Our gait laboratory lends walking aids to volunteers whose knees bend weakly, and it builds them in a small workshop with plain machines.
We need a self-contained, vacuum-driven knee exoskeleton for both legs.

1. Volume is 20 a year. This is a middle-priced product: cost matters, but less than safe use.
2. Each knee gets help in bending, rated 2.3 N m and 3.1 N m at peak as it leaves straight, at up to 290 degrees a second.
3. The help covers at least the first 70 degrees of bend, timed by the wearer's own gait at a stride of 1.1 s.
4. The wearer can sit on a chair of knee height without taking it off or harming it.
5. Hips and ankles stay free.
6. It fits thighs up to 500 mm and calves up to 400 mm round.
7. Complete and ready to walk, it weighs no more than 2.8 kg.
8. Nothing stands out more than 70 mm from the side of the knee, or more than 190 mm behind the back.
9. It walks steadily for 1.3 hours on a charge. Charging and switching on need nothing opened.
10. The wearer can end all help with one hand, even if the electronics hang. On a stop or loss of power no knee may lock or be driven.
11. A push of 100 N from any side at the lower end of the leg part breaks nothing.
12. Fingers can't reach moving parts at the knee.
13. It is used indoors and on level paths, and bears a short shower.

The designer's answer:

**What the knee asks for**

At 2.3 N m and 290 degrees a second (5.1 rad/s) each knee takes 11.6 W. The structure has a harder job. If the leg part ends 185 mm below the knee, a push of 100 N there makes 18.5 N m, eight times the drive's torque. So the push sizes the hinge and arms, and the drive sizes only the actuator.

**A fan instead of a bellows**

The plain answer is a straight bellows that pulls across the back of the knee. On a 40 mm lever it needs 2.3 / 0.04 = 58 N, which at -60 kPa is a bore of 35 mm. Over 70 degrees it must shorten by 49 mm, so if it closes to half its length it is about 100 mm long. It would lie where the seat's edge and the calf press when the wearer sits. I put the actuator beside the knee instead, as a fan of rubber cells round the hinge axis. It turns the joint directly, and its own rubber opens it again.

The fan runs from radius 21 to 76.5 mm and is 30 mm thick. At -60 kPa each end is pulled with 60 kPa x 55.5 x 30 mm = 100 N at a mean radius of 48.8 mm, or 4.9 N m. Folding the rubber, the walls and friction take about half, so I expect 2.3 N m net with the knee straight. That estimate needs a bench test. A fan 20 mm thick would give two thirds of it, 1.5 N m, and fail the brief.

I expect each 10 degree column of cells to close by 3.5 degrees. A half-circle has 18 columns and would stop at 63 degrees. I use 23 columns over 230 degrees, for about 80.

Columns of three cells alternate with columns of two, like brickwork. The thick walls round the axis (4.55 mm) end against the middle of the next column's thin radial walls (1.3 mm) and push them into the open cells. The fan is silicone, moulded as two halves with every cell open at the middle plane, so a two-part mould opens straight. The halves are bonded there, with 46 pegs to set them.

A fan under vacuum also pulls itself in toward the axis. A free-turning acetal drum, 41.4 mm across, fills its bore, and the fan bears on it like a belt on a pulley.

**The hinge and its stops**

Pushed sideways, the shank loads its two bushes, 22 mm apart, with 18.5 / 0.022 = 840 N each. A 6 mm pin held at one end only would see the whole 18.5 N m, about 900 MPa. So the thigh fitting is a fork that holds the stainless pin at both ends. Each support then carries about 500 N, and the pin bends with 4.0 N m, or 200 MPa, which 303 bears. The pin presses on the fork's cheeks with up to 17 MPa.

The shank's arm is thinnest where it passes over the thigh's cheek: 11.7 mm deep and about 38 wide. There 100 N x 150 mm gives 17 MPa. With the corners counted I expect nearer 23, against some 42 for printed nylon, so this wants a load test. An arm 2 mm thinner would reach 34. Farther out, a keel on the leg side deepens both arms by 5 mm.

The seat folds the knee beyond the powered stroke, so flat faces stop it at 0 and 90 degrees before the rubber is crushed. They meet over about 200 mm² at a mean radius of 24 mm. The 18.5 N m makes 770 N there, or 4 MPa. That force comes back through the hinge, and is worse for it than the push sideways: the cheek next to the leg carries about 700 N. If it were 5 mm thick, the pin would press on it with 38 MPa, so it is 7 mm, which brings that to 23. The pin bends with 700 N x 8.15 mm = 5.7 N m, or 280 MPa. Annealed 303 would yield at that, so the pin is turned from cold-drawn bar, which bears it.

**Holding the leg**

Each fitting ends in a curved cuff, 100 x 56 mm, with foam and one 25 mm belt of webbing. On a 500 mm thigh and a 400 mm calf the belts still lap more than 100 mm. A motion sensor sits on each cuff, and the difference between the two gives the knee angle, so the hinge needs no encoder. The lead between them runs in ducts through both arms, open toward the leg only near its ties, and crosses the hinge on its axis, where it only bends. It is tied on both sides. A 3.5 mm guard under foam keeps the knee off it.

Fittings, covers and sensor cases are printed in PA12. At 20 a year no injection tool pays, and printing gives the ducts without cores. The D-shaped cover is walled in front except for a notch at the air tube, where only standing parts lie behind. Its skirt stands 4 mm above the moving arm.

**Air and power at the waist**

A pump on each leg would shorten the hoses but add 0.43 kg to a tight mass, and it would swing with the leg. The knees bend in turn, so one 45 W pump in a waist pack serves both through a three-way valve each. I expect it to draw 305 cm³/s at -60 kPa. The fan gives up about 1.05 cm³ a degree, which makes 290 degrees a second. Fittings and valves have a 4.5 mm bore, so the 6 x 4 leg tube is the narrowest part between pump and fan.

The valves vent when off. A latching button on the right of the belt breaks both sides of a relay's coil, and the relay cuts pump and valves without the controller.

Steady walking takes about 46 W, so 1.3 hours needs 60 Wh. I buy a 78 Wh lithium pack and use 80% of it, 62 Wh. It lies between foam cushions in a walled case on the box's lid, away from the pump. Ribs carry a knock past the cells into the box's walls. Those 46 W warm 3 L/s of air by 46 / 3.6 = 13 K. The air enters by slots under the pack's corners and leaves through the bottom, so no opening faces the sky. The switch and the charging socket also show through the bottom.

Pump, valves and boards stand on one laser-cut aluminium plate that lifts straight out. The control box is printed. The pack is cut from fabric and sewn, with its front and pockets formed.

**Putting it together**

1. Bond the fan halves round their clamp plates.
2. Press the bushes into the shank, slip the drum on, slide the hub into the fork, and fit pin and clip.
3. Lay the fan over the drum, screw its ends to both fittings and screw in the air elbow.
4. Tie the knee lead, then fit cover, sensors, pads and belts.
5. Sew the pack before anything hard goes in. Fit the box, lower the loaded plate, connect it and close the lid.
6. Couple the tubes and check that each leg's valve and sensors work for that leg. Crossed, they could bend the standing leg. So each valve or sensor plug of the right leg, on the boards and under the pack, has one pin more than its twin on the left, and the two can't be swapped. At the valves and on the legs the leads' other ends are alike, and there only the check finds them crossed.

For service, the pack's front zips off once its side straps are undone, and the leg tubes uncouple. The joint also runs with its cover off.

**Check against the brief**

1. Volume: met, with one set of fan moulds and no other hard tooling but the pack's forms. Plain machines don't make the PA12 prints or the laser-cut plate, so those must be ordered. Price: not costed, which must be done before release.
2. Torque and speed: missed in walking, otherwise to be tested. I expect 2.3 N m at -60 kPa and 3.1 at -75, the latter only in slow moves. At a 1.1 s stride the pump reaches about -54 kPa as the bend starts, so I expect 2.0 N m there, short of the rating. The pump needs more flow at both pressures, to be worked out; that costs mass and charge. At 80 degrees about 1 N m is left.
3. Range: about 80 degrees expected. Range and gait timing are to be tested.
4. Sitting: to be tested. The 90 degree stop just allows a knee-high chair with the shins upright and leaves nothing in hand, so feet drawn back load the stop. Rising needs that: once the fan is loosened (10), the stop must move outward, how far to be worked out. Low seats, steep stairs, kneeling and squatting are excluded.
5. Free hips and ankles: met. Only hoses and leads run from waist to legs.
6. Fit: met. With one belt a cuff, how far it shifts depends on how tightly it is worn; a trial on wearers must show whether a second belt is needed.
7. Mass: missed. Two legs at 0.45 + 0.17 kg and 2.0 kg at the waist make 3.2 kg. A stronger pump and its bigger battery add more, the changes at the knees (10 and 12) a little, and I know no cheap cure: may waist and legs carry it?
8. Stand-out: met, with 60.5 mm from knee pad to cover, and 166 mm from back pad to pocket zip.
9. Running time: to be tested. I expect 0.8 x 78 / 46 = 1.36 hours, which leaves little room for a pump that draws more than I reckon. Over 1.3 hours the battery gives 62 / 1.3 = 48 W, only 2 W more than now, so the stronger pump (2) needs a bigger one. Charging and switching from outside: met.
10. Stop: the button works without the controller and nothing locks, so that much is met. A knee free of all drive is missed: the vented rubber still urges it straight, with some 2 N m at 90 degrees, and the wearer must overcome that. The fan must push the leg part without being fixed to it, so that its rubber opens alone; that takes another bearing.
11. Push of 100 N: to be tested. The shank's arm over the cheek and the pin's seat in that cheek have the least in hand, each with about 23 MPa against some 42. An arm 2 mm thinner would touch the cover's skirt from about 45 N sideways. This one is about half as stiff again, so I expect it to touch from some 65 N. Whether the cover and its screws bear the rest of the push has to be worked out; if not, the skirt must be cut higher over the arm.
12. Fingers: missed from behind and below. The front and the outer side are walled, but where the arm sweeps, a finger can reach in under the skirt, between leg and fan, toward the gaps that close at the 0 and 90 degree stops. A folding gaiter round the arm must keep a test finger out; its drag has to be measured.
13. Shower: to be tested. The box isn't sealed, so the boards are varnished, all but their sockets and pressure ports.

The life of the fan's bonded seam is another open question for the bench.

The model that follows doesn't have these changes yet:

- Holding up release: loose fan end, bent stop, gaiter.
- Waiting for the laboratory's answer on mass: the pump and its battery.

design.py (build123d, millimetres) builds the pieces and their assembly, and ends with product, the parts list, where each made piece names the folder of its shop programs. Its other words: bodies: what moves as one, the first standing still; joins: how the copies of a body hold; joints: a tree, each at 0 in the pose drawn; stops: copies that meet at the end of a range; springs: their two ends; cables: drawn only; order: each copy with the way it comes from, and how far; show: about six seconds of the product at work; stands: false if it is held, hung or bolted down; flexes: a piece that bends as the hinge; yearly: how many are made in a year; spec: the ratings, loads, sizes and flows of such a product; drives: what moves each axis. Part 1 of 3:

FILE: design.py
"""Soft knee exoskeleton: a vacuum fan at each knee, fed from a control box in a waist pack."""
import functools
import math

from build123d import *


# Stance. The wearer faces -x. A leg unit's own axes: X rearward, Y up the limb, Z away from the leg.
KNEE_Y, KNEE_TO_BELT, KNEE_TO_PACK = 160, 557, 570
THIGH_LEAN, SHANK_LEAN = 11, 5
SADDLE_TURN = (THIGH_LEAN - SHANK_LEAN) / 2  # each cuff's leg side is turned so far, so that the leg is straight at the stop
FAN_STROKE, KNEE_RANGE = 80, 90  # the fan pulls to the first; on a seat the leg folds it on to the second, where its thick walls come to touch

# Fan: 23 columns of cells in brick bond, under the cover
FAN_SPAN, COLUMN = 230, 10
FAN_R0, CELL_PITCH, CELL_ROWS = 21, 17, 3
THIN_WALL = 1.3  # stands -75 kPa without the rows of cells falling in
THICK_WALL = 3.5 * THIN_WALL
FAN_R1 = FAN_R0 + CELL_ROWS * CELL_PITCH + THICK_WALL
FAN_MID = (FAN_R0 + FAN_R1) / 2
GROOVE_W = 3.9  # the bore's grooves keep this width to their mouths, so that its ridges don't meet before the stop
FAN_HALF, FAN_SKIN, FAN_END, PASSAGE_W, PASSAGE_H = 15, 1, 8, 2.5, 4
FAN_Z = 13.5
SPLIT_Z = FAN_Z + FAN_HALF
PEG_D, PEG_H = 2, 2
INLET_THREAD, INLET_D, INLET_WAY, ELBOW_H = 8, 10, 10.6, 10  # M8 x 1
CLAMP_L, CLAMP_W, CLAMP_T, CLAMP_DEEP, CLAMP_R = 45, 18, 3, 2, 2
COLLAR_D, COLLAR_H = 6, 1.6  # the clamp plate seats on these and squeezes the rubber by a fifth
FAN_SCREWS = (-17.5, -9.5, 9.5, 17.5)
PADDLE_T, PADDLE_SEAT, PADDLE_R, PADDLE_TOP = 4, 3, 71, 40

# Hinge
PIN_D, PIN_PLAY, PIN_HEAD_D, PIN_HEAD_T, PIN_TIP, LEAD_IN = 6, 0.1, 10, 1.5, 1.3, 0.4
CLIP_GROOVE, CLIP_GROOVE_W, CLIP_D, CLIP_T = 4, 0.8, 9, 0.7  # DIN 6799 size 4
BUSH_D, BUSH_L, BUSH_LEAD, FLANGE_D, FLANGE_T, BUSH_TIGHT = 9, 8, 0.5, 12, 1, 0.08
CHEEK_R, CHEEK_T, END_PLAY, HUB_R, HUB_L = 34, 7, 0.4, 17, 30
HUB_Z = CHEEK_T + END_PLAY + FLANGE_T
FORK_Z = HUB_Z + HUB_L + FLANGE_T + END_PLAY
FORK_TOP, FORK_R, FORK_POST = 45, 17.5, (-39, -9, 11)  # the post's front, lower and upper face
PIN_GRIP = FORK_TOP - PIN_HEAD_T + 0.3
ARM_T, ARM_BEVEL_X, KEEL, KEEL_RAMP, ROOT_R = 12.5, -24, 5, 72, 4
SWING_ROOM, PIN_BOSS_R = 0.8, 10
WEB_Z, RIM_Z = SWING_ROOM, CHEEK_T + 0.7  # the shank's web runs in a sector cut out of the cheek, and the hub's rim over the rest
STRAIGHT_STOP, BENT_STOP = -150, 60  # that sector's ends are the two stop faces
FORK_TIE_R = 26.5  # the fork's post is joined to the paddle up to here, clear of the first screw
GUARD_T, KNEE_PAD_T = 3.5, 3  # the padded wall between the knee lead and the knee
DRUM_D, DRUM_PLAY, DRUM_EDGE = 41.4, 0.3, 1
DRUM_BORE, DRUM_L = 2 * (HUB_R + DRUM_PLAY), FORK_Z - ARM_T - 2 * DRUM_PLAY

# Cuffs
CUFF_W, CUFF_T, CUFF_START, CUFF_END, CUFF_CORNER = 56, 4, 85, 185, 6
THIGH_X = -16
THIGH_R, SHANK_R = 75, 60  # curve of the leg side
SLOT_X, SLOT_W, SLOT_L, BELT_Y = 20, 6, 48, 116
SPINE_W, SPINE_CROWN, SPINE_H = 28, 16, 20
NECK_W, NECK_END, NECK_H, NECK_RAMP, NECK_SCREW_X, NECK_SCREW_Y = 36, 98, 27, 14, 12, 91
DUCT_W, DUCT_H, DUCT_RISE, LEAD_Z, LEAD_D = 8, 5, (60, 101), 11.5, 2.5  # a lead's plug passes
DUCT_ROOF = (13, 16)  # width and height of the rib that shuts the duct in the thigh's neck
LOOP_R, LOOP_H, ANCHOR_R, ANCHOR_RIB = 18, 4, 47, 1.5  # the knee lead bends in a room on the axis, between two anchors
GUARD_Z = -LOOP_H - GUARD_T
LEAD_TURN = math.degrees(math.atan2(-THIGH_X, DUCT_RISE[0]))
EYE_X, EYE_Y, EYE_Z, EYE_L, EYE_D = -23, 170, 8, 12, 9.4
PAD_T, PAD_W, PAD_L, PAD_Y = 5, 30, 40, 119
LEG_BELT_W, WEB_T = 25, 1.5
LAP, TAPE_T, TUNNEL_H = 85, 3, 4  # the belts close on a calf of 440 and a thigh of 560; the tunnel passes webbing with its tape on

# IMU
IMU_W, IMU_L, IMU_H, IMU_WALL, IMU_SEAT, IMU_CORNER = 36, 44, 16, 1.6, 6, 4
IMU_Y = CUFF_END - IMU_L / 2
IMU_BOARD, IMU_HOLES, IMU_POST = (27, 26), [(-10, 0), (10, 0)], 2.5
IMU_SCREW_X, IMU_SCREW_Y, IMU_LAMP = 13, 17, (5, -16)
IMU_SOCKET_Y, BOARD_T = 9.5, 1.6

# The wearer is not drawn: the lowest corner of the shank fittings lies on z = 0
KNEE_Z = (CUFF_END - CUFF_CORNER) * math.cos(math.radians(SHANK_LEAN)) + (CUFF_W / 2 - CUFF_CORNER) * math.sin(math.radians(SHANK_LEAN)) + CUFF_CORNER

# Cover
COVER_R, COVER_FRONT, COVER_TOP, COVER_WALL = 82, -44, 50, 2
BEVEL_W, BEVEL_H, BEVEL_R, COVER_CORNER = 10, 6, 7, 6
SKIRT_Z, NOTCH_Y, NOTCH_Z = ARM_T + 1.5, 30, 35
ARM_ROOM, ARM_SWEEP = 4, (-112, KNEE_RANGE - 78)  # the skirt is cut back where the shank's arm passes under it
BOSS_AT, BOSS_D, BOSS_Z, COVER_GRIP = (-29, 2), 8, 40.5, 10
LINER_W, LINER_T, LINER_SPAN = 20, 0.25, 210

# Fasteners
M3_CLEAR, M3_WIDE, M3_HEAD, M3_LONG, M3_SHORT, COVER_SCREW_L = 3.4, 4, 6.4, 8, 6, 16
INSERT_D, INSERT_L = 4, 6
TAPPING_D, TAPPING_PILOT, TAPPING_CLEAR, TAPPING_HEAD = 2.2, 1.7, 2.6, 5

# Waist belt and pack. The pack's own axes: X to the wearer's right, Y up, Z away from his back.
BELT_Z, BELT_W, WAIST_Y, BACK_X = KNEE_Z + KNEE_TO_BELT, 38, 160, 70
BUCKLE_AT, BUCKLE_TURN, BUCKLE_BAR, BAR_D = (-178, -72), 120, 36, 4
PACK_Z, PACK_W, PACK_LOW, PACK_HIGH, PACK_R_LOW, PACK_R_HIGH = KNEE_Z + KNEE_TO_PACK, 240, -121, 130, 47, 65
CORNER_X, CORNER_Y = PACK_W / 2 - PACK_R_LOW, PACK_LOW + PACK_R_LOW
CLOTH_T, GUSSET_W, FRONT_SKIRT, BINDING_T = 1.5, 59, 3, 1
SEAM_W, GUSSET_SEAM_Y, CLIPS = 9, -20, 4  # the lap of a seam; at a corner it is clipped into tabs
DOME_Z = GUSSET_W + FRONT_SKIRT
DOME = dict(width=PACK_W, low=PACK_LOW, high=PACK_HIGH, r_low=PACK_R_LOW, r_high=PACK_R_HIGH, bulge=64, k_low=1.9, k_high=1.6, r_face=32)
FRONT_POCKET = dict(width=150, low=-20, high=60, r_low=22, r_high=32, bulge=30, k_low=0.6, k_high=1.2, r_face=14)
SIDE_POCKET = dict(width=44, low=-54, high=50, r_low=16, r_high=16, bulge=14, k_low=1, k_high=1, r_face=8)
SIDE_POCKET_TOP, SIDE_POCKET_Z, DOME_ARC = 10, 30, 70
DOME_FACE = DOME_Z + DOME["bulge"] * math.sin(math.radians(DOME_ARC))
POCKET_H = FRONT_POCKET["bulge"] * math.sin(math.radians(DOME_ARC))
ZIP_W, ZIP_T, ZIP_COIL, ZIP_END, POCKET_ZIP_Y, POCKET_MOUTH = 12, 1, 5, 25, 14, 2
STRAP_W, STRAP_Y, LOCK_Z, LOCK_BAR = 15, (44, -66), 43, 6
PIPING_D, PIPING_ARC = 3, 30  # a piped seam runs round the front, and the side straps end at it
VEE_HALF, VEE_ARC = 44, 5  # on each side two more slant from the straps to meet at it
HANDLE_W, HANDLE_Z, HANDLE_H, HANDLE_R, GRIP_T, GRIP_ARC = 20, 43, 44, 100, 8, 44
HANG_X, HANG_Y, HANG_L = 45, -22, 100
LUMBAR = (170, 70, 8)
LUMBAR_Y, BACK_SCREW_X = (-72, 56), 60
EYELET_BORE, EYELET_HOLE, EYELET_D, STOP_EYELET = 4, 7, 11, ("right", 21, 18)  # clear of the side straps and their locks
INTAKE_W, INTAKE_L, INTAKE_Z, INTAKE_DIPS = 4, 36, 30, (52, 62, 72, 82)  # slots under the pack's lower corners let the cooling air in, out of the rain
KEEPER_X, STOP_TURN = -40, 45
STOP_BOX, STOP_WALL, STOP_BACK, STOP_SCREW, STOP_BORE = (40, 58, 30), 2.5, 4, 24, 16
STOP_GRIP, STOP_WAY = 0.5, (10, 4)

# Control box, inside the pack
BOX_W, BOX_TOP, BOX_D, BOX_WALL, BOX_CORNER = 200, 78, 66, 2, 10
BOX_LOW = PACK_LOW + 2 * CLOTH_T + 0.5
PORT_R, PORT_W, PORT_DIP, PORT_HOLE = 41, 22, 30, 20  # the box has a flat in each of the pack's lower corners, for an air coupling
COUPLING_THREAD, COUPLING_IN, COUPLING_OUT, COUPLING_BORE, COUPLING_SWIVEL = 12, 8.5, 12, 8, 20
LID_POSTS, LID_POST_L = [(s * x, y) for x, y in ((92, BOX_TOP - 5), (72, BOX_LOW + 7)) for s in (-1, 1)], 12
LID_RIB, LID_RIB_Y, LID_LIP = 5, -70, 4
PLATE_Z, PLATE_T = 9, 2
DECK = PLATE_Z + PLATE_T
PLATE_EDGE = [(-46, -96), (46, -96), (94, -52), (94, 67), (15, 67), (15, 74.5), (-70, 74.5), (-94, 10), (-94, -52)]
PLATE_WINDOWS = [(-66, -4, 28, 60), (-78, 4, -52, 8), (27, 68, -22, 4), (27, 79, 32, 54), (16, 78, -54, -40), (-24, 24, -87, -61)]
PLATE_POSTS = [(-52, -62), (52, -62), (88, -44), (9, 69), (-41, 69), (-87, 2)]
LINING_T, LINING, LINING_Y = 5, (176, 160), -16
MOUNT_D, MOUNT_H, MOUNT_STUD, PUMP_FOOT_T = 8, 8, 6, 3
PUMP_PORT_Y, PUMP_PORT_Z, PUMP_PORT_PITCH, PUMP_PORT_END = 60.4, 13.75, 12.5, 52
PUMP_FEET = [(-5.3, 1.5), (-5.3, 37.5), (46.2, -6), (46.2, 45)]
PUMP_Y = 64
PUMP_HOLES = [(y - PUMP_PORT_Y, PUMP_Y - x) for x, y in PUMP_FEET]
AIR_Y, AIR_Z = -83, DECK + MOUNT_H + PUMP_PORT_Z
VALVE_X, SENSE_X, VALVE_BODY, VALVE_SCREW, BARB_L, TEE_BODY = 35, 70, 9, 6, 10, 5
VALVE_POST, VALVE_SCREW_L, VALVE_TAG = 14, 25, 6.5
VALVE_T = 2 * (AIR_Z - PLATE_Z - VALVE_POST)
FILTER_L, PUMP_HOSE_L, LINK_HOSE_L, SENSE_Z = 53, 22, 20, 56
BATTERY, BATTERY_Y, BATTERY_PLAY = (114, 70, 20), 10, 0.5  # six 18650 cells, in a shut case on the lid, clear of the pump's heat
CUSHION_T, CUSHION_SQUEEZE, CASE_POST, CASE_COVER_T = 3, 0.75, 9, 2
BATTERY_Z = BOX_D + BOX_WALL + CUSHION_T - CUSHION_SQUEEZE
CASE_TOP = BATTERY_Z + BATTERY[2] + CUSHION_T - CUSHION_SQUEEZE
CASE = (BATTERY[0] + 2 * (BATTERY_PLAY + CASE_POST + BOX_WALL), BATTERY[1] + 2 * (BATTERY_PLAY + BOX_WALL))
CASE_SCREWS = [(a * (CASE[0] - CASE_POST - BOX_WALL) / 2, b * (CASE[1] - CASE_POST) / 2) for a in (-1, 1) for b in (-1, 1)]
LEAD_SLOT, LEAD_SLOT_X = (CASE_POST, 16), (BATTERY[0] + CASE_POST) / 2 + BATTERY_PLAY  # the battery's JST VH plug passes
STANDOFF_L, STANDOFF_D, CLINCH_D = 10, 4.2, 4.2
BOARD_Z = PLATE_Z + STANDOFF_L
CONTROLLER, CONTROLLER_AT = (80, 52), (53, -9)
CONTROLLER_HOLES = [(x, y) for x in (-36, 27) for y in (-22, 22)]
CONTROLLER_SOCKETS = {"left": (-22, -21), "right": (0, -21), "link": (8, 21)}
SENSORS = [(-29, -6), (-14, -6)]
DRIVER, DRIVER_AT = (80, 46), (53, 43)
DRIVER_HOLES = [(x, y) for x in (-36, 36) for y in (-19, 19)]
DRIVER_SOCKETS = {"battery": (-25, 17), "switch": (8, 17), "charge": (17, 18), "stop": (26.8, 18), "fan": (36, 10), "pump": (-34, -2.5), "left valve": (-25, -18), "right valve": (-13, -18), "link": (20, -19)}
POWER_PARTS = [(-15, -2), (30, -4)]
SINK, SINK_BASE, SINK_FIN, SINK_FINS, D2PAK_H = (14, 14, 10), 2, 1.2, 5, 4.4
ANTENNA_WINDOW = (16, 30)
SWITCH_AT, SWITCH_CUT, SWITCH_WINDOW = ("bottom", 10, 41), (19.2, 12.9), (23, 17)  # cut-out of a 21 x 15 rocker switch
SOCKET_D, SOCKET_IN, SOCKET_OUT, PLUG_H, PLUG_BOOT = 8, 9, 5.5, 9, 16  # M8 round connectors, IEC 61076-2-104
IMU_SOCKETS, STOP_SOCKET = [("bottom", x, 22) for x in (-65, 65)], ("top", 62, 47)
JACK_AT, JACK_IN, JACK_WINDOW = ("bottom", 41, 38), 13, 14  # 5.5 x 2.1 DC socket for the charger; its plug passes the cloth
COOLER_AT, COOLER_W, COOLER_T, COOLER_PLAY, OUTLET_D, OUTLET_WALL = ("bottom", -30, 31), 40, 15, 0.25, 35, 1.5  # a 40 mm fan draws the box's air out
VENT_W, VENT_L, VENT_PITCH, VENTS, VENT_Y, VENT_Z, LOUVRE_PROUD = 5, 36, 7, 6, 36, 36, 2.5  # louvres at 45 degrees shed drips outward
TUBE_D, TUBE_BORE, TIE_W = 6, 4, 2.5
THIN_WIRE_D, WIRE_D, POWER_WIRE_D = 1.1, 1.4, 1.8  # 0.14, 0.33 and 0.75 mm2
PH_PITCH, XH_PITCH, XA_PITCH, VH_PITCH, NV_PITCH = 2, 2.5, 2.5, 3.96, 5  # JST plugs
HOSE_D, HOSE_BORE, AIR_WAY = 9, 6, 4.5  # no fitting or valve is narrower than the leg's tube
PUSH_IN_D, PUSH_IN_SEAT, PUSH_IN_L, PUSH_IN_Z = 10, 6, 17, 5.5  # the port of a push-in elbow

LOW = (Align.CENTER, Align.CENTER, Align.MIN)
HIGH = (Align.CENTER, Align.CENTER, Align.MAX)


def polar(r, angle, x=0, y=0):
    return (x + r * math.cos(math.radians(angle)), y + r * math.sin(math.radians(angle)))


def ring_sector(r0, r1, start, end):
    mid = (start + end) / 2
    with BuildSketch() as sector:
        with BuildLine():
            ThreePointArc(polar(r1, start), polar(r1, mid), polar(r1, end))
            Line(polar(r1, end), polar(r0, end))
            ThreePointArc(polar(r0, end), polar(r0, mid), polar(r0, start))
            Line(polar(r0, start), polar(r1, start))
        make_face()
    return sector.sketch


def rod(d, z0, z1, at=(0, 0), mode=Mode.ADD):
    """A cylinder along Z, added to or cut from the piece in hand."""
    with Locations((*at, z0)):
        Cylinder(d / 2, z1 - z0, align=LOW, mode=mode)


def bore(d, z0, z1, at=(0, 0)):
    rod(d, z0, z1, at, Mode.SUBTRACT)


def block(x0, x1, y0, y1, z0, z1, mode=Mode.ADD):
    with Locations((x0, y0, z0)):
        Box(x1 - x0, y1 - y0, z1 - z0, align=Align.MIN, mode=mode)


def turned(*profile):
    """A solid of revolution about Z from (radius, z) corners."""
    with BuildPart() as part:
        with BuildSketch(Plane.XZ):
            Polygon(*profile, align=None)
        revolve(axis=Axis.Z)
    return part.part


# Webbing and bent strip run round wheels (x, y, radius): a positive radius turns left, 0 is an end.
def runs(wheels):
    """Heading and length of each straight between two wheels."""
    found = []
    for (x0, y0, r0), (x1, y1, r1) in zip(wheels, wheels[1:]):
        far = math.hypot(x1 - x0, y1 - y0)
        found.append((math.degrees(math.atan2(y1 - y0, x1 - x0) - math.asin((r1 - r0) / far)), math.sqrt(far**2 - (r1 - r0) ** 2)))
    return found


def wraps(wheels):
    """The angle through which the strip turns on each wheel."""
    ways = [way for way, _ in runs(wheels)]
    return [(b - a) % 360 if r > 0 else -((a - b) % 360) for a, b, (_, _, r) in zip(ways, ways[1:], wheels[1:])]


def band(wheels, t):
    """The strip seen on edge."""
    ways, turns = [way for way, _ in runs(wheels)], wraps(wheels)
    on = lambda k, way, side: polar(wheels[k][2] + side, way - 90, *wheels[k][:2])
    with BuildSketch() as edge:
        with BuildLine():
            for side in (-t / 2, t / 2):
                for k, way in enumerate(ways):
                    Line(on(k, way, side), on(k + 1, way, side))
                for k, turn in enumerate(turns):
                    ThreePointArc(*(on(k + 1, ways[k] + f * turn, side) for f in (0, 0.5, 1)))
            Line(on(0, ways[0], -t / 2), on(0, ways[0], t / 2))
            Line(on(-1, ways[-1], -t / 2), on(-1, ways[-1], t / 2))
        make_face()
    return edge.sketch


def strip(wheels, width, t=WEB_T):
    with BuildPart() as part:
        extrude(band(wheels, t), amount=width / 2, both=True)
    return part.part


def mirrored(wheels):
    """The second half of a strip that is symmetric about x = 0."""
    return [(-x, y, r) for x, y, r in reversed(wheels)]


# Fan
def fan_end(side, turn=0):
    """An end face of the fan (1 the thigh's, -1 the shank's): x along the radius, z out of the rubber, origin in the split plane."""
    angle = side * FAN_SPAN / 2 + turn
    along, out = Vector(polar(1, angle)), Vector(polar(1, angle + side * 90))
    return Plane(along * FAN_MID + out * FAN_END + Vector(0, 0, SPLIT_Z), along, out)


def beside_end(side, r, off, turn=0):
    """A point at radius r along an end face, and off in front of it."""
    p = fan_end(side, turn).from_local_coords((r - FAN_MID, 0, off))
    return (p.X, p.Y)


def fan_cell(r0, r1):
    apex = THIN_WALL / 2 / math.sin(math.radians(COLUMN / 2))
    with BuildSketch() as cell:
        Polygon((apex, 0), polar(2 * FAN_R1, -COLUMN / 2, apex), polar(2 * FAN_R1, COLUMN / 2, apex), align=None)
        add(ring_sector(r0, r1, -COLUMN, COLUMN), mode=Mode.INTERSECT)
        with PolarLocations(0, 2, -COLUMN, 4 * COLUMN):  # a thin wall is left beside each groove of the bore
            Rectangle(4 * FAN_R1, GROOVE_W + 2 * THIN_WALL, mode=Mode.SUBTRACT)
        fillet([v for v in cell.vertices() if not r0 + 0.1 < math.hypot(v.X, v.Y) < r1 - 0.1], 0.5)
    return cell.sketch


def columns(offset):
    """The columns of three cells, or the offset columns of two between them."""
    count = (FAN_SPAN // COLUMN + 1) // 2 - offset
    return PolarLocations(0, count, COLUMN * (offset + 0.5) - FAN_SPAN / 2, 2 * COLUMN * count)


@functools.cache
def fan_outline():
    with BuildSketch() as outline:
        add(ring_sector(FAN_R0, FAN_R1, -FAN_SPAN / 2, FAN_SPAN / 2))
        for side in (1, -1):
            corners = [beside_end(side, r, off) for r, off in ((FAN_R0, -FAN_END), (FAN_R1, -FAN_END), (FAN_R1, 0), (FAN_R0, 0))]
            Polygon(*corners[::side], align=None)
        groove = fan_cell(FAN_R1 - CELL_PITCH / 2, FAN_R1 + 2)
        with columns(1):
            add(groove, mode=Mode.SUBTRACT)
            with Locations((FAN_R0, 0)):
                RectangleRounded(CELL_PITCH, GROOVE_W, 0.5, mode=Mode.SUBTRACT)
    return outline.sketch


@functools.cache
def fan_half():
    """Skin on z = 0, cells open toward the split plane."""
    with BuildPart() as half:
        extrude(fan_outline(), amount=FAN_HALF)
        for offset in (0, 1):
            starts = [FAN_R0 + CELL_PITCH * (row + offset / 2) for row in range(CELL_ROWS - offset)]
            cells = [fan_cell(r + THICK_WALL, r + CELL_PITCH) for r in starts]
            with BuildSketch(Plane.XY.offset(FAN_SKIN)):
                with columns(offset):
                    add(cells)
            extrude(amount=FAN_HALF, mode=Mode.SUBTRACT)
        # Air passages notch the thin walls where cells of neighbouring columns overlap
        with BuildSketch(Plane.XY.offset(FAN_HALF - PASSAGE_H / 2)):
            for k in (-1.5, -0.5, 0.5, 1.5):
                r = FAN_MID + k * CELL_PITCH / 2
                add(ring_sector(r - PASSAGE_W / 2, r + PASSAGE_W / 2, (COLUMN - FAN_SPAN) / 2, (FAN_SPAN - COLUMN) / 2))
        extrude(amount=PASSAGE_H, mode=Mode.SUBTRACT)
        # Each solid end: a pocket for the clamp plate and channels for its screws
        for side in (1, -1):
            with Locations(Pos(0, 0, -FAN_Z) * fan_end(side).location):
                block(-CLAMP_L / 2 - 0.1, CLAMP_L / 2 + 0.1, -CLAMP_W / 2, CLAMP_W / 2, -CLAMP_DEEP - CLAMP_T, -CLAMP_DEEP, Mode.SUBTRACT)
                for x in FAN_SCREWS:
                    bore(M3_CLEAR, -CLAMP_DEEP - CLAMP_T - 1, 1, (x, 0))
                    bore(COLLAR_D + 0.2, -CLAMP_DEEP, 1, (x, 0))
                if side > 0:
                    bore(INLET_THREAD, -FAN_END - 2, 1)
                    bore(INLET_WAY, -CLAMP_DEEP, 1)
    return half.part


def pegs(d):
    """One in every ridge and groove floor of both rims, so that each outside thin wall is located at both its ends."""
    with BuildSketch() as spots:
        for offset in (0, 1):
            reach = (CELL_ROWS - offset) * CELL_PITCH / 2
            with columns(offset):
                with Locations((FAN_MID - reach, 0), (FAN_MID + reach, 0)):
                    Circle(d / 2)
    return Pos(0, 0, FAN_HALF) * spots.sketch


def make_fan_half_a():
    with BuildPart() as half:
        add(fan_half())
        extrude(pegs(PEG_D), amount=PEG_H)
    return half.part


def make_fan_half_b():
    with BuildPart() as half:
        add(fan_half())
        extrude(pegs(PEG_D + 0.1), amount=-PEG_H - 0.3, mode=Mode.SUBTRACT)
        mirror(about=Plane.YZ, mode=Mode.REPLACE)
    return half.part


def make_clamp_plate():
    with BuildPart() as plate:
        with BuildSketch():
            RectangleRounded(CLAMP_L, CLAMP_W, CLAMP_R)
            Circle(INLET_THREAD / 2, mode=Mode.SUBTRACT)
            with Locations([(x, 0) for x in FAN_SCREWS]):
                Circle(1.5, mode=Mode.SUBTRACT)
        extrude(amount=CLAMP_T)
    return plate.part


# Fittings
def saddle(turn):
    """The limb's axes on a cuff, at its belt."""
    return Pos(0, BELT_Y, 0) * Rot(0, 0, turn)


def limb(radius, turn, grow=0):
    """The limb, as the cuff's leg side follows it."""
    return saddle(turn) * Solid.make_cylinder(radius + grow, 2 * CUFF_END, Plane((0, -CUFF_END, -radius), z_dir=(0, 1, 0)))


def imu_screws():
    return [(x * IMU_SCREW_X, y * IMU_SCREW_Y) for x in (-1, 1) for y in (-1, 1)]


def cuff(radius, turn, arm_w, spine_start, lead_in):
    """Curved plate with two belt slots, a spine that bridges the belt, and the IMU's seat; it runs along +Y."""
    imu_start, web = IMU_Y - IMU_L / 2, SLOT_X - SLOT_W / 2
    with BuildPart() as part:
        add(limb(radius, turn, CUFF_T))
        with BuildSketch(Plane(saddle(turn) * Plane.XZ.offset(BELT_Y).location)):
            RectangleRounded(2 * web, 2 * CUFF_T, 2)
        extrude(amount=-imu_start - IMU_CORNER - 1)
        with BuildSketch(Plane.XY.offset(-20)) as outline:
            with Locations((0, (CUFF_START + CUFF_END) / 2)):
                RectangleRounded(CUFF_W, CUFF_END - CUFF_START, CUFF_CORNER)
            with Locations((0, CUFF_START)):  # the plate flares into the arm
                Rectangle(arm_w, 2 * ROOT_R + 1)
            fillet([v for v in outline.vertices() if abs(abs(v.X) - arm_w / 2) + abs(v.Y - CUFF_START) < 0.01], ROOT_R - 0.5)
            with Locations(saddle(turn)):
                with GridLocations(2 * SLOT_X, 1, 2, 1):
                    SlotOverall(SLOT_L, SLOT_W, rotation=90, mode=Mode.SUBTRACT)
        extrude(amount=40, mode=Mode.INTERSECT)
        with BuildSketch(Plane.XZ.offset(-spine_start)) as spine:
            Polygon((-SPINE_W / 2, 0), (SPINE_W / 2, 0), (SPINE_W / 2, SPINE_H - 4), (SPINE_CROWN / 2, SPINE_H), (-SPINE_CROWN / 2, SPINE_H), (-SPINE_W / 2, SPINE_H - 4), align=None)
            fillet(spine.vertices().filter_by_position(Axis.Y, 1, SPINE_H), 3)
        extrude(amount=spine_start - imu_start)
        block(-SPINE_W, SPINE_W, imu_start - 0.3, imu_start, IMU_SEAT, SPINE_H, Mode.SUBTRACT)  # room for the IMU's case
        with BuildSketch(Plane.XY.offset(-CUFF_T)):
            with Locations((0, IMU_Y)):
                RectangleRounded(IMU_W, IMU_L, IMU_CORNER)
        extrude(amount=CUFF_T + IMU_SEAT)
        add(limb(radius, turn), mode=Mode.SUBTRACT)
        with BuildSketch(Plane(saddle(turn) * Plane.YZ.location)):
            with Locations((0, CUFF_T + TUNNEL_H / 2)):
                RectangleRounded(LEG_BELT_W + 3, TUNNEL_H, 1.2)
        extrude(amount=SLOT_X, both=True, mode=Mode.SUBTRACT)
        with Locations((0, IMU_Y)):
            # An upstand fills the case's far notch, and on the thigh cradles the lead
            block(-2.7, 2.7, IMU_L / 2 - 3, IMU_L / 2, IMU_SEAT, LEAD_Z + (-1 if lead_in else 1) * LEAD_D / 2)
            for at in IMU_HOLES:
                rod(5, IMU_SEAT, IMU_SEAT + IMU_POST, at)
                bore(TAPPING_PILOT, 2, IMU_SEAT + IMU_POST, at)
            for at in imu_screws():
                bore(TAPPING_CLEAR, -CUFF_T, IMU_SEAT, at)
                bore(TAPPING_HEAD, -CUFF_T, IMU_SEAT - 3, at)
    return part.part


def keel(*outline):
    """It deepens an arm on the leg side and runs out under the cuff"""
    with BuildPart() as part:
        with BuildSketch():
            Polygon(*outline, align=None)
        extrude(amount=-KEEL)
        split(bisect_by=Plane((0, NECK_END, 0), z_dir=(0, -KEEL, NECK_END - KEEL_RAMP)))
    return part.part


def lead_duct():
    """Shut all round, it climbs from the leg side through the arm and runs over the belt to the IMU"""
    course = [(DUCT_RISE[0] - 1, -LOOP_H / 2), (DUCT_RISE[0], -LOOP_H / 2), (DUCT_RISE[1], LEAD_Z), (IMU_Y - IMU_L / 2, LEAD_Z)]
    with BuildPart() as duct:
        with BuildSketch(Plane.YZ):
            Polygon(*[(y, z - DUCT_H / 2) for y, z in course], *[(y, z + DUCT_H / 2) for y, z in reversed(course)], align=None)
        extrude(amount=DUCT_W / 2, both=True)
    return duct.part


def lead_anchor():
    """A channel on the leg side; two slotted ribs in it take the lead, and a cable tie on the lead lies between them"""
    roof, bay = (DUCT_H - LOOP_H) / 2, TIE_W / 2 + 0.25
    with BuildPart() as room:
        with BuildSketch(Plane.XY.offset(roof)):
            with Locations((0, CHEEK_R - 2)):
                Rectangle(DUCT_W, DUCT_RISE[0] - CHEEK_R + 6, align=(Align.CENTER, Align.MIN))
            with Locations((0, ANCHOR_R)):
                Rectangle(DUCT_W, 2 * (bay + ANCHOR_RIB), mode=Mode.SUBTRACT)
                Rectangle(LEAD_D + 0.2, 2 * (bay + ANCHOR_RIB))
                Rectangle(11, 2 * bay)
        extrude(amount=-KEEL - roof - 1)
    return room.part


def paddle(side, turn=0):
    """The wall that one end of the fan is screwed to."""
    r0 = FAN_R0 + 1
    corners = [beside_end(side, r, off, turn) for r, off in ((r0, 0), (PADDLE_R, 0), (PADDLE_R, PADDLE_T), (r0, PADDLE_T))]
    with BuildPart() as wall:
        with BuildSketch(Plane.XY.offset(ARM_T)):
            Polygon(*corners[::side], align=None)
        extrude(amount=PADDLE_TOP - ARM_T)
        chamfer(wall.edges().group_by(Axis.Z)[-1], 0.6)
        with Locations(fan_end(side, turn)):
            for x in FAN_SCREWS:
                rod(COLLAR_D, -COLLAR_H, 0, (x, 0))
                bore(M3_CLEAR, -COLLAR_H, PADDLE_T, (x, 0))
                bore(M3_HEAD, PADDLE_SEAT, PADDLE_T, (x, 0))
            if side > 0:
                bore(INLET_WAY, -1, PADDLE_T + 1)
    return wall.part


def cover_screws():
    """Each with the height of the face that the cover's insert sits on: two in the neck, one in the fork's post."""
    return [*[(THIGH_X + s * NECK_SCREW_X, NECK_SCREW_Y, ARM_T) for s in (-1, 1)], (*BOSS_AT, BOSS_Z)]


def tube_eye():
    """It takes the air tube's pull. Its foot goes down into the cuff and across into the IMU's seat."""
    with BuildPart() as eye:
        with BuildSketch(Plane.XZ.offset(-EYE_Y)):
            with Locations((EYE_X, EYE_Z)):
                Circle(EYE_D / 2)
                Rectangle(EYE_D, EYE_Z + CUFF_T, align=(Align.CENTER, Align.MAX))
                Circle(TUBE_D / 2 + 0.3, mode=Mode.SUBTRACT)
            with Locations((-IMU_W / 2, IMU_SEAT - 1)):
                Rectangle(2, IMU_SEAT - 1 + CUFF_T, align=(Align.CENTER, Align.MAX))
        extrude(amount=EYE_L / 2, both=True)
        add(limb(THIGH_R, -SADDLE_TURN, CUFF_T / 2), mode=Mode.SUBTRACT)
    return eye.part


def lead_in(d, z, at=(0, 0), way=1):
    """A chamfer at the mouth of a bore that goes in along way * Z."""
    with Locations((*at, z)):
        add(turned((0, 0), (d / 2 + LEAD_IN, 0), (d / 2, way * LEAD_IN), (0, way * LEAD_IN)), mode=Mode.SUBTRACT)


@functools.cache
def make_left_thigh_fitting():
    front, rear, root = THIGH_X - NECK_W / 2, THIGH_X + NECK_W / 2, CUFF_START - ROOT_R - 2
    neck = [polar(CHEEK_R, BENT_STOP), (rear, root), (rear, NECK_END), (front, NECK_END), (front, root)]
    buttress = [(COVER_FRONT + 2, 45), beside_end(1, 48, PADDLE_T - 1)]
    post_x, post_low, post_high = FORK_POST
    with BuildPart() as fitting:
        # Arm from the cuff to the hinge, and the cheek with the pin's boss; both stop faces lie under the cover
        with BuildSketch():
            Polygon((0, 0), *neck, beside_end(1, PADDLE_R, PADDLE_T), beside_end(1, FAN_R0, PADDLE_T), align=None)
            add(ring_sector(PIN_BOSS_R - 1, CHEEK_R, BENT_STOP, STRAIGHT_STOP + 360))
            Circle(PIN_BOSS_R)
        extrude(amount=ARM_T)
        rod(2 * CHEEK_R, -LOOP_H, 0)
        add(keel((0, 0), *neck, (front, DUCT_RISE[0]), beside_end(1, FAN_R0, PADDLE_T)))
        # A post in front of the drum carries the fork's outer cheek, and the paddle braces it
        with BuildSketch() as post:
            Polygon((0, 0), beside_end(1, FAN_R0 + 1, 0), beside_end(1, FORK_TIE_R, 0), (post_x, post_high), (post_x, post_low), (-FORK_R, post_low), align=None)
            fillet(post.vertices().group_by(Axis.X)[0], 3)
        extrude(amount=FORK_TOP)
        bore(2 * (FAN_R0 + SWING_ROOM), CHEEK_T, FORK_Z)
        add(turned((0, FORK_Z), (FORK_R - 0.8, FORK_Z), (FORK_R, FORK_Z + 0.8), (FORK_R, FORK_TOP - 0.8), (FORK_R - 0.8, FORK_TOP), (0, FORK_TOP)))
        add(paddle(1))
        with BuildSketch():  # buttress at the front of the paddle
            Polygon((front + 1, CUFF_START - 11), (COVER_FRONT + 2, CUFF_START - 15), *buttress, beside_end(1, PADDLE_R, PADDLE_T - 1), align=None)
        extrude(amount=ARM_T)
        with BuildSketch(Plane.XY.offset(ARM_T)):
            Polygon((COVER_FRONT + 2, 58), *buttress, beside_end(1, PADDLE_R - 1, PADDLE_T - 1), align=None)
        extrude(amount=SPLIT_Z - ARM_T - INLET_WAY / 2 - 1)
        with Locations((THIGH_X, 0)):
            add(cuff(THIGH_R, -SADDLE_TURN, NECK_W, NECK_END, True))
            block(-DUCT_ROOF[0] / 2, DUCT_ROOF[0] / 2, CUFF_START - 1, NECK_END, ARM_T, DUCT_ROOF[1])
            add(tube_eye())
            add(lead_duct(), mode=Mode.SUBTRACT)
        add(lead_anchor(), rotation=(0, 0, LEAD_TURN), mode=Mode.SUBTRACT)
        with BuildSketch():  # the room in which the knee lead swings
            Circle(LOOP_R)
            add(ring_sector(LOOP_R - 1, CHEEK_R + 1, *ARM_SWEEP))
            Rectangle(DUCT_W, CHEEK_R, rotation=LEAD_TURN, align=(Align.CENTER, Align.MIN))
        extrude(amount=-LOOP_H, mode=Mode.SUBTRACT)
        add(turned((0, GUARD_Z), (CHEEK_R - 1.5, GUARD_Z), (CHEEK_R, GUARD_Z + 1.5), (CHEEK_R, -LOOP_H), (0, -LOOP_H)))  # the guard shuts that room toward the knee
        bore(PIN_D, 0, FORK_TOP)
        bore(PIN_HEAD_D + 0.6, GUARD_Z, PIN_HEAD_T)
        for z in (PIN_HEAD_T, FORK_Z):
            lead_in(PIN_D, z)
        bore(BOSS_D + 0.5, BOSS_Z, FORK_TOP, BOSS_AT)
        lead_in(BOSS_D + 0.5, FORK_TOP, BOSS_AT, -1)
        for *at, z in cover_screws():
            bore(M3_CLEAR, GUARD_Z, z, at)
            bore(M3_HEAD, GUARD_Z, z - COVER_GRIP, at)
    return fitting.part


@functools.cache
def make_left_shank_fitting():
    turn, half, root = THIGH_LEAN - SHANK_LEAN, SPINE_W / 2, CUFF_START - ROOT_R - 2
    front, rear, stop_r = STRAIGHT_STOP + turn, BENT_STOP - KNEE_RANGE + turn, CHEEK_R - 1
    arm = [(0, 0), beside_end(-1, FAN_R0, PADDLE_T, turn), beside_end(-1, PADDLE_R, PADDLE_T, turn), (-half, -root), (-half, -CUFF_START - 1), (half, -CUFF_START - 1), (half, -root)]
    with BuildPart() as fitting:
        # Arm under the fan, its front corner bevelled away from the leg
        with BuildSketch():
            Polygon(*arm, (half, -HUB_R), align=None)
        extrude(amount=ARM_T)
        with BuildSketch(Plane.XZ):
            Polygon((ARM_BEVEL_X, 0), (ARM_BEVEL_X - ARM_T - 1, ARM_T), (ARM_BEVEL_X - ARM_T - 1, 0), align=None)
        extrude(amount=CUFF_START, mode=Mode.SUBTRACT)
        add(keel((-half, 0), (half, 0), (half, NECK_END), (-half, NECK_END)), rotation=(0, 0, 180))
        bore(2 * (CHEEK_R + SWING_ROOM), -KEEL, WEB_Z)
        # Over the thigh's cheek it goes on as a deep web, which reaches in under the hub and whose two edges meet the stops
        with BuildSketch(Plane.XY.offset(WEB_Z)):
            Polygon((0, 0), (half, -DUCT_RISE[0]), polar(stop_r, rear), align=None)
            add(ring_sector(PIN_BOSS_R, stop_r, front, rear))
        extrude(amount=ARM_T - WEB_Z)
        bore(2 * (PIN_BOSS_R + SWING_ROOM), WEB_Z, RIM_Z)
        rod(2 * FAN_R0, RIM_Z, ARM_T)
        rod(2 * HUB_R, ARM_T, HUB_Z + HUB_L)
        chamfer(fitting.edges().group_by(Axis.Z)[-1], 0.8)
        with PolarLocations((HUB_R + FLANGE_D / 2) / 2, 8):
            bore(6, ARM_T + 5, HUB_Z + HUB_L)
        add(paddle(-1, turn))
        add(cuff(SHANK_R, SADDLE_TURN, SPINE_W, CUFF_START, False), rotation=(0, 0, 180))
        add([lead_duct(), lead_anchor()], rotation=(0, 0, 180), mode=Mode.SUBTRACT)
        bore(FLANGE_D + 0.8, RIM_Z, HUB_Z)
        bore(BUSH_D, HUB_Z, HUB_Z + HUB_L)
        lead_in(BUSH_D, HUB_Z)
        lead_in(BUSH_D, HUB_Z + HUB_L, way=-1)
    return fitting.part


def cover_body(wall):
    """The cover's outside, or with a wall the room in it."""
    r, top, front = COVER_R - wall, COVER_TOP - wall, COVER_FRONT + wall
    slope = math.atan2(BEVEL_H, BEVEL_W)
    with BuildPart() as body:
        with BuildSketch(Plane.XZ) as section:
            Polygon((0, SKIRT_Z), (r, SKIRT_Z), (r, COVER_TOP - BEVEL_H - wall * math.tan(math.pi / 4 - slope / 2)), (COVER_R - BEVEL_W - wall * math.tan(slope / 2), top), (0, top), align=None)
            fillet([v for v in section.vertices() if v.X > 1 and v.Y > SPLIT_Z], BEVEL_R - wall)
        revolve(axis=Axis.Z)
        split(bisect_by=Plane.YZ.offset(front), keep=Keep.TOP)
        rim = body.faces().sort_by(Axis.X)[0].edges()
        fillet(rim - rim.group_by(Axis.Z)[0], COVER_CORNER - wall)
    return body.part


@functools.cache
def make_left_cover():
    with BuildPart() as cover:
        with BuildSketch(Plane.XZ.offset(0.3 - NECK_END)) as neck:
            with Locations((THIGH_X, ARM_T)):
                Rectangle(NECK_W, NECK_H - ARM_T, align=(Align.CENTER, Align.MIN))
            fillet(neck.vertices().group_by(Axis.Y)[-1], 6)
        extrude(amount=NECK_END - COVER_R + 12)
        with BuildSketch(Plane.YZ):  # the neck slopes down to the spine
            Polygon((NECK_END - NECK_RAMP, NECK_H), (NECK_END, SPINE_H), (NECK_END, NECK_H), align=None)
        extrude(amount=NECK_W, both=True, mode=Mode.SUBTRACT)
        bore(2 * (COVER_R - COVER_WALL / 2), 0, COVER_TOP)
        add(cover_body(0))
        add(cover_body(COVER_WALL), mode=Mode.SUBTRACT)
        # The front is walled against fingers but for a notch at the air tube, with only standing parts behind it
        block(COVER_FRONT - 1, THIGH_X - NECK_W / 2 - 0.5, NOTCH_Y, COVER_R, 0, NOTCH_Z, Mode.SUBTRACT)
        extrude(ring_sector(FAN_R1, COVER_R + 1, *ARM_SWEEP), amount=ARM_T + ARM_ROOM, dir=(0, 0, 1), mode=Mode.SUBTRACT)
        block(THIGH_X - DUCT_ROOF[0] / 2 - 0.3, THIGH_X + DUCT_ROOF[0] / 2 + 0.3, CUFF_START - 1.5, NECK_END, 0, DUCT_ROOF[1] + 0.5, Mode.SUBTRACT)
        with Locations(BOSS_AT):  # a pilot that goes into the fork's post
            add(turned((0, BOSS_Z), (BOSS_D / 2 - LEAD_IN, BOSS_Z), (BOSS_D / 2, BOSS_Z + LEAD_IN), (BOSS_D / 2, FORK_TOP + 0.5), (BOSS_D, COVER_TOP - 1), (0, COVER_TOP - 1)))
        for *at, z in cover_screws():
            bore(INSERT_D, z, z + INSERT_L + 1.5, at)
    return cover.part


def cover_liner():
    """The fan's ridges slide on it when the knee bends far"""
    r = COVER_R - COVER_WALL
    with BuildPart() as tape:
        extrude(ring_sector(r - LINER_T, r, -LINER_SPAN / 2, LINER_SPAN / 2), amount=LINER_W, dir=(0, 0, 1))
    return tape.part


def other_hand(part):
    with BuildPart() as twin:
        mirror(part, about=Plane.YZ)
    return twin.part


def make_right_thigh_fitting():
    return other_hand(make_left_thigh_fitting())


def make_right_shank_fitting():
    return other_hand(make_left_shank_fitting())


def make_right_cover():
    return other_hand(make_left_cover())


def make_hinge_pin():
    """Turned from cold-drawn bar. The head bears on z = 0; an E-clip in the groove keeps it in the fork."""
    r, groove, tip = (PIN_D - PIN_PLAY) / 2, PIN_GRIP + CLIP_GROOVE_W, PIN_GRIP + CLIP_GROOVE_W + PIN_TIP
    return turned((0, -PIN_HEAD_T), (PIN_HEAD_D / 2, -PIN_HEAD_T), (PIN_HEAD_D / 2, 0), (r, 0), (r, PIN_GRIP), (CLIP_GROOVE / 2, PIN_GRIP), (CLIP_GROOVE / 2, groove),
                  (r, groove), (r, tip - LEAD_IN), (r - LEAD_IN, tip), (0, tip))


def make_hinge_bush():
    r, hole = (BUSH_D + BUSH_TIGHT) / 2, PIN_D / 2
    return turned((hole + LEAD_IN, -FLANGE_T), (FLANGE_D / 2, -FLANGE_T), (FLANGE_D / 2, 0), (r, 0), (r, BUSH_L - BUSH_LEAD), (r - BUSH_LEAD, BUSH_L),
                  (hole + LEAD_IN, BUSH_L), (hole, BUSH_L - LEAD_IN), (hole, LEAD_IN - FLANGE_T))


def make_fan_drum():
    """It turns freely on the hub and fills the fan's bore: the fan pulls on it as a belt does on a pulley."""
    with BuildPart() as drum:
        rod(DRUM_D, 0, DRUM_L)
        fillet(drum.edges().filter_by(GeomType.CIRCLE), DRUM_EDGE)
        bore(DRUM_BORE, 0, DRUM_L)
        lead_in(DRUM_BORE, 0)
        lead_in(DRUM_BORE, DRUM_L, way=-1)
    return drum.part

def make_imu_case():
    with BuildPart() as case:
        with BuildSketch():
            RectangleRounded(IMU_W, IMU_L, IMU_CORNER)
        extrude(amount=IMU_H)
        fillet(case.edges().group_by(Axis.Z)[-1], 2.5)
        with BuildSketch():
            RectangleRounded(IMU_W - 2 * IMU_WALL, IMU_L - 2 * IMU_WALL, IMU_CORNER - IMU_WALL)
            with Locations([(x + math.copysign(1.5, x), y + math.copysign(1.5, y)) for x, y in imu_screws()]):
                RectangleRounded(9, 9, 3, mode=Mode.SUBTRACT)
        extrude(amount=IMU_H - IMU_WALL, mode=Mode.SUBTRACT)
        block(-3, 3, -IMU_L, IMU_L, 0, LEAD_Z - IMU_SEAT + LEAD_D / 2 + 0.1, Mode.SUBTRACT)
        bore(2.5, IMU_H - IMU_WALL - 1, IMU_H, IMU_LAMP)
        for at in imu_screws():
            bore(TAPPING_PILOT, 0, 8, at)
    return case.part


def bare_board(size, holes, d):
    with BuildPart() as board:
        with BuildSketch():
            Rectangle(*size)
            with Locations(holes):
                Circle(d / 2, mode=Mode.SUBTRACT)
        extrude(amount=BOARD_T)
    return board.part


def make_imu_board():
    return bare_board(IMU_BOARD, IMU_HOLES, 2.7)


def pad_wheels(radius):
    r, half = radius - PAD_T / 2, math.degrees((PAD_W / 2 - 1) / (radius - PAD_T / 2))
    end = polar(1, 180 + half, *polar(r, 90 + half, 0, -radius))
    return [(*end, 0), (0, -radius, -r), (-end[0], end[1], 0)]


def make_thigh_pad():
    return strip(pad_wheels(THIGH_R), PAD_L, PAD_T)


def make_shank_pad():
    return strip(pad_wheels(SHANK_R), PAD_L, PAD_T)


def make_knee_pad():
    """It lies in the hollow between thigh and calf; the pin and the cover's screw stay in reach through it"""
    with BuildPart() as pad:
        with BuildSketch():
            Circle(CHEEK_R - 1.5)
            Circle(PIN_HEAD_D / 2 + 0.5, mode=Mode.SUBTRACT)
            with Locations((0, math.hypot(*BOSS_AT) + 5)):
                SlotCenterToCenter(10, M3_HEAD + 1, rotation=90, mode=Mode.SUBTRACT)
        extrude(amount=KNEE_PAD_T)
    return pad.part


def leg_belt_wheels(radius):
    """Round the limb, under the cuff's outer bars, up through both slots, and lapped on the inner side of the leg."""
    inner = radius - PAD_T + WEB_T / 2
    outer, web, bar, r = inner + WEB_T + TAPE_T, SLOT_X - SLOT_W / 2 - 2, SLOT_X + SLOT_W / 2 + 1.2, 2 + WEB_T / 2
    bar_z = math.sqrt(radius**2 - bar**2) - radius + CUFF_T / 2
    start = polar(3, LAP, *polar(inner, LAP - 90, 0, -radius))
    climb = (*polar(10, 20, 0, -radius), 9.8 - outer)  # the outer layer rises onto the lap
    end = polar(3, 180 - LAP, *polar(outer, -LAP - 90, 0, -radius))
    return [(*start, 0), (0, -radius, -inner), (-bar, bar_z, r), (-web, CUFF_T - 2, -r), (web, CUFF_T - 2, -r), (bar, bar_z, r), climb, (0, -radius, -outer), (*end, 0)]


def make_thigh_belt():
    return strip(leg_belt_wheels(THIGH_R), LEG_BELT_W)


def make_shank_belt():
    return strip(leg_belt_wheels(SHANK_R), LEG_BELT_W)


def hook_and_loop(radius):
    """A mated pair of 25 mm tapes in the belt's lap"""
    r = radius - PAD_T + WEB_T
    with BuildPart() as tape:
        with BuildSketch():
            with Locations((0, -radius)):
                add(ring_sector(r, r + TAPE_T, -88 - LAP, LAP - 92))
        extrude(amount=LEG_BELT_W / 2, both=True)
    return tape.part


# Waist belt
BUCKLE = Pos(*BUCKLE_AT, BELT_Z) * Rot(0, 0, BUCKLE_TURN)
BAR_R = (BAR_D + WEB_T) / 2
# Loose ends: straight run, slant of the fold, its angle and radius, and the length that hangs
LEFT_TAIL, RIGHT_TAIL = (20, -38, 160, 4, 62), (40, -48, 160, 5, 128)


def on_buckle(x, y):
    return polar(y, BUCKLE_TURN + 90, *polar(x, BUCKLE_TURN, *BUCKLE_AT))


def waist_wheels(side):
    """From the pack round the hip to the buckle's bar (side -1 left, 1 right)."""
    rear, back, front = 75, BACK_X - WEB_T / 2, 80
    wheels = [(back, side * 25, 0), (back - rear, side * (WAIST_Y - rear), side * rear)]
    if side < 0:
        # This bend touches both the belt's side and the line of the buckle
        x0, y0 = on_buckle(0, -BAR_R - front)
        wheels += [(x0 + (front - WAIST_Y - y0) / math.tan(math.radians(BUCKLE_TURN)), front - WAIST_Y, -front)]
    else:
        hip = (-85, WAIST_Y - front)
        wheels += [(*hip, front), (*polar(46, 180 + STOP_TURN, *polar(front - 100, 90 + STOP_TURN, *hip)), 100), (*on_buckle(50, -BAR_R - 40), 40)]
    return wheels + [(*on_buckle(side * BUCKLE_BAR, 0), -side * BAR_R), (*on_buckle(side * 52, BAR_R), 0)]


def tail(wheels, side, run, slant, angle, radius, hang):
    """The loose end past the buckle: straight on, over a slanting fold, and down."""
    way = runs(wheels)[-1][0]
    start, ahead, up, out = Vector(wheels[-1][:2]), Vector(polar(1, way)), Vector(0, 0, 1), Vector(polar(1, way + side * 90))
    s = math.radians(slant)
    crease, square = up * math.cos(s) + ahead * math.sin(s), ahead * math.cos(s) - up * math.sin(s)
    pivot, axis = start + ahead * run + out * radius, Axis((0, 0, 0), square.cross(out))
    corners = ((-1, -1), (1, -1), (1, 1), (-1, 1))
    section = lambda at, across, normal: Face(Wire.make_polygon([at + across * (a * BELT_W / 2) + normal * (b * WEB_T / 2) for a, b in corners]))
    turns = [angle * k / 10 for k in range(11)]
    spots = [pivot - out.rotate(axis, a) * radius + crease * (radius * math.radians(a) * math.tan(s)) for a in turns]
    fold = [section(at, crease / math.cos(s), out.rotate(axis, a)) for at, a in zip(spots, turns)]
    with BuildPart() as end:
        loft([section(start, up, out), fold[0]], ruled=True)
        loft(fold)
        loft([fold[-1], section(spots[-1] + ahead.rotate(axis, angle) * hang, up.rotate(axis, angle), out.rotate(axis, angle))], ruled=True)
    return end.part


def waist_belt(side, loose):
    with BuildPart() as belt:
        add(strip(waist_wheels(side), BELT_W))
        add(tail(waist_wheels(side), side, *loose))
    return belt.part


def make_left_waist_belt():
    return waist_belt(-1, LEFT_TAIL)


def make_right_waist_belt():
    return waist_belt(1, RIGHT_TAIL)


def keeper_wheels():
    half = [(-BELT_W / 2, WEB_T / 2, 0), (-11.5, 3, 2.25), (-4.5, TUBE_D - 2, -2.75)]
    return half + mirrored(half)


def make_tube_keeper():
    return strip(keeper_wheels(), STRAP_W)


def make_stop_housing():
    w, h, d = STOP_BOX
    with BuildPart() as housing:
        with BuildSketch():
            RectangleRounded(w, h, 8)
        extrude(amount=d)
        fillet(housing.edges().group_by(Axis.Z)[-1], 3)
        with BuildSketch():
            RectangleRounded(w - 2 * STOP_WALL, 2 * STOP_SCREW - 8, 4)
        extrude(amount=d - STOP_WALL, mode=Mode.SUBTRACT)
        bore(STOP_BORE + 0.3, 0, d)
        passage((-w / 2, *STOP_WAY), (1, 0, 0), LEAD_D + 0.5, STOP_WALL + 1)
        for s in (-1, 1):
            bore(INSERT_D, 0, INSERT_L + 1.5, (0, s * STOP_SCREW))
    return housing.part


def make_stop_back():
    w, h, _ = STOP_BOX
    with BuildPart() as back:
        with BuildSketch():
            RectangleRounded(w, h, 8)
        extrude(amount=-STOP_BACK - 1)
        block(-w, w, -BELT_W / 2 - 0.5, BELT_W / 2 + 0.5, STOP_GRIP - WEB_T, 0, Mode.SUBTRACT)
        for s in (-1, 1):
            bore(M3_CLEAR, -STOP_BACK - 1, 0, (0, s * STOP_SCREW))
            bore(M3_HEAD, -STOP_BACK - 1, -3, (0, s * STOP_SCREW))
    return back.part


# Pack
def panel(width, low, high, r_low, r_high):
    with BuildSketch() as outline:
        with Locations((0, (low + high) / 2)):
            Rectangle(width, high - low)
        corners = outline.vertices().group_by(Axis.Y)
        fillet(corners[0], r_low)
        fillet(outline.vertices().group_by(Axis.Y)[-1], r_high)
    return outline.sketch


def swell_section(angle, width, low, high, r_low, r_high, bulge, k_low, k_high, r_face, wall=0):
    """A stuffed panel's outline, so far up its arc. With a wall, that of the room inside."""
    a = math.radians(angle)
    drawn = (1 - math.cos(a)) / (1 - math.cos(math.radians(DOME_ARC)))
    steep = lambda k: math.atan(k * math.tan(a))
    inset = lambda k: k * bulge * (1 - math.cos(a)) + wall * (1 - math.sin(a) * math.sin(steep(k))) / math.cos(steep(k))
    corner = lambda r: r + (r_face - r) * drawn - wall * math.cos(a)
    return Pos(0, 0, (bulge - wall) * math.sin(a)) * panel(width - 2 * inset(1), low + inset(k_low), high - inset(k_high), corner(r_low), corner(r_high))


def swell(**sizes):
    """A stuffed panel: it rises from its outline on an arc to a flat face."""
    sections = [swell_section(DOME_ARC * step / 7, **sizes) for step in range(8)]
    with BuildPart() as body:
        loft(sections)
    return body.part


def pouch(sizes):
    with BuildPart() as shell:
        add(swell(**sizes))
        add(swell(**sizes, wall=CLOTH_T), mode=Mode.SUBTRACT)
    return shell.part


def pack_outline(out=0):
    return panel(PACK_W + 2 * out, PACK_LOW - out, PACK_HIGH + out, PACK_R_LOW + out, PACK_R_HIGH + out)


def make_pack_front():
    """One half of the zip is sewn to its skirt."""
    with BuildPart() as front:
        add(pouch(DOME))
        with BuildSketch():
            add(pack_outline())
            add(pack_outline(-CLOTH_T), mode=Mode.SUBTRACT)
        extrude(amount=-FRONT_SKIRT)
    return front.part


def pocket_part(side):
    """The front pocket below (-1) or above (1) its mouth."""
    with BuildPart() as pocket:
        add(pouch(FRONT_POCKET))
        split(bisect_by=Plane((0, POCKET_ZIP_Y + side * POCKET_MOUTH / 2, 0), z_dir=(0, side, 0)))
    return pocket.part


def make_front_pocket():
    return pocket_part(-1)


def make_pocket_top():
    return pocket_part(1)


def make_side_pocket():
    with BuildPart() as pocket:
        add(pouch(SIDE_POCKET))
        split(bisect_by=Plane.XZ.offset(-SIDE_POCKET_TOP), keep=Keep.TOP)
    return pocket.part


def back_screws():
    return [(s * BACK_SCREW_X, y) for y in LUMBAR_Y for s in (-1, 1)]


def back_folds():
    """The sides of the back's flat middle: where each begins, its heading and its length."""
    corners = [polar(r, 90 * (k + step / CLIPS), x, y) for k, (x, y, r) in enumerate(corner_wheels(-3 * CLOTH_T)) for step in range(CLIPS + 1)]
    return [(a, math.degrees(math.atan2(b[1] - a[1], b[0] - a[0])), math.dist(a, b)) for a, b in zip(corners, corners[1:] + corners[:1])]


def back_tab_wheels():
    """A tab of the seam allowance, turned up inside the gusset: x outward from its fold, y away from the wearer."""
    r = 1.5 * CLOTH_T
    return [(-1, -CLOTH_T / 2, 0), (0, CLOTH_T, r), (r, SEAM_W, 0)]


def make_pack_back():
    tabs = [(Plane((*polar(length / 2, heading, *start), 0), (*polar(1, heading - 90), 0), (*polar(-1, heading), 0)), strip(back_tab_wheels(), length - 2, CLOTH_T)) for start, heading, length in back_folds()]
    with BuildPart() as back:
        with BuildSketch():
            Polygon(*[start for start, _, _ in back_folds()], align=None)
            with Locations(back_screws()):
                Circle(M3_CLEAR / 2, mode=Mode.SUBTRACT)
        extrude(amount=-CLOTH_T)
        add([place * tab for place, tab in tabs])
    return back.part


def corner_wheels(out):
    """The pack's corners, from the upper right round to the lower right, at a distance outside its outline."""
    high = (PACK_W / 2 - PACK_R_HIGH, PACK_HIGH - PACK_R_HIGH, PACK_R_HIGH + out)
    low = (CORNER_X, CORNER_Y, PACK_R_LOW + out)
    return [high, *mirrored([low, high]), low]


def gusset_wheels():
    """Round the pack from its right side; the end is tucked under the start for the seam."""
    x, r = (PACK_W - CLOTH_T) / 2, 2 * CLOTH_T
    under = x - CLOTH_T - 0.1
    return [(x, GUSSET_SEAM_Y, 0), *corner_wheels(-CLOTH_T / 2), (x - r, GUSSET_SEAM_Y - 7, r), (under + r, GUSSET_SEAM_Y - 2, -r), (under, GUSSET_SEAM_Y + SEAM_W, 0)]


def facing(at, heading, z):
    """A place on a wall: z outward along that heading, y away from the wearer's back."""
    return Plane((*at, z), (*polar(1, heading + 90), 0), (*polar(1, heading), 0)).location


def wall_plane(side, along, z, half_w, low, high):
    return facing(*{"left": ((-half_w, along), 180), "right": ((half_w, along), 0), "bottom": ((along, low), -90), "top": ((along, high), 90)}[side], z)


def on_pack(side, along, z):
    return wall_plane(side, along, z, PACK_W / 2, PACK_LOW, PACK_HIGH)


def on_box(side, along, z):
    return wall_plane(side, along, z, BOX_W / 2, BOX_LOW, BOX_TOP)


def on_corner(side, r, dip, z):
    """In the left (-1) or right (1) lower corner, so far from its centre and so many degrees below it."""
    heading = (90 - dip) * side - 90
    return facing(polar(r, heading, side * CORNER_X, CORNER_Y), heading, z)


def on_port(side, r):
    """On the air line that leaves through that corner."""
    return on_corner(side, r, PORT_DIP, AIR_Z)
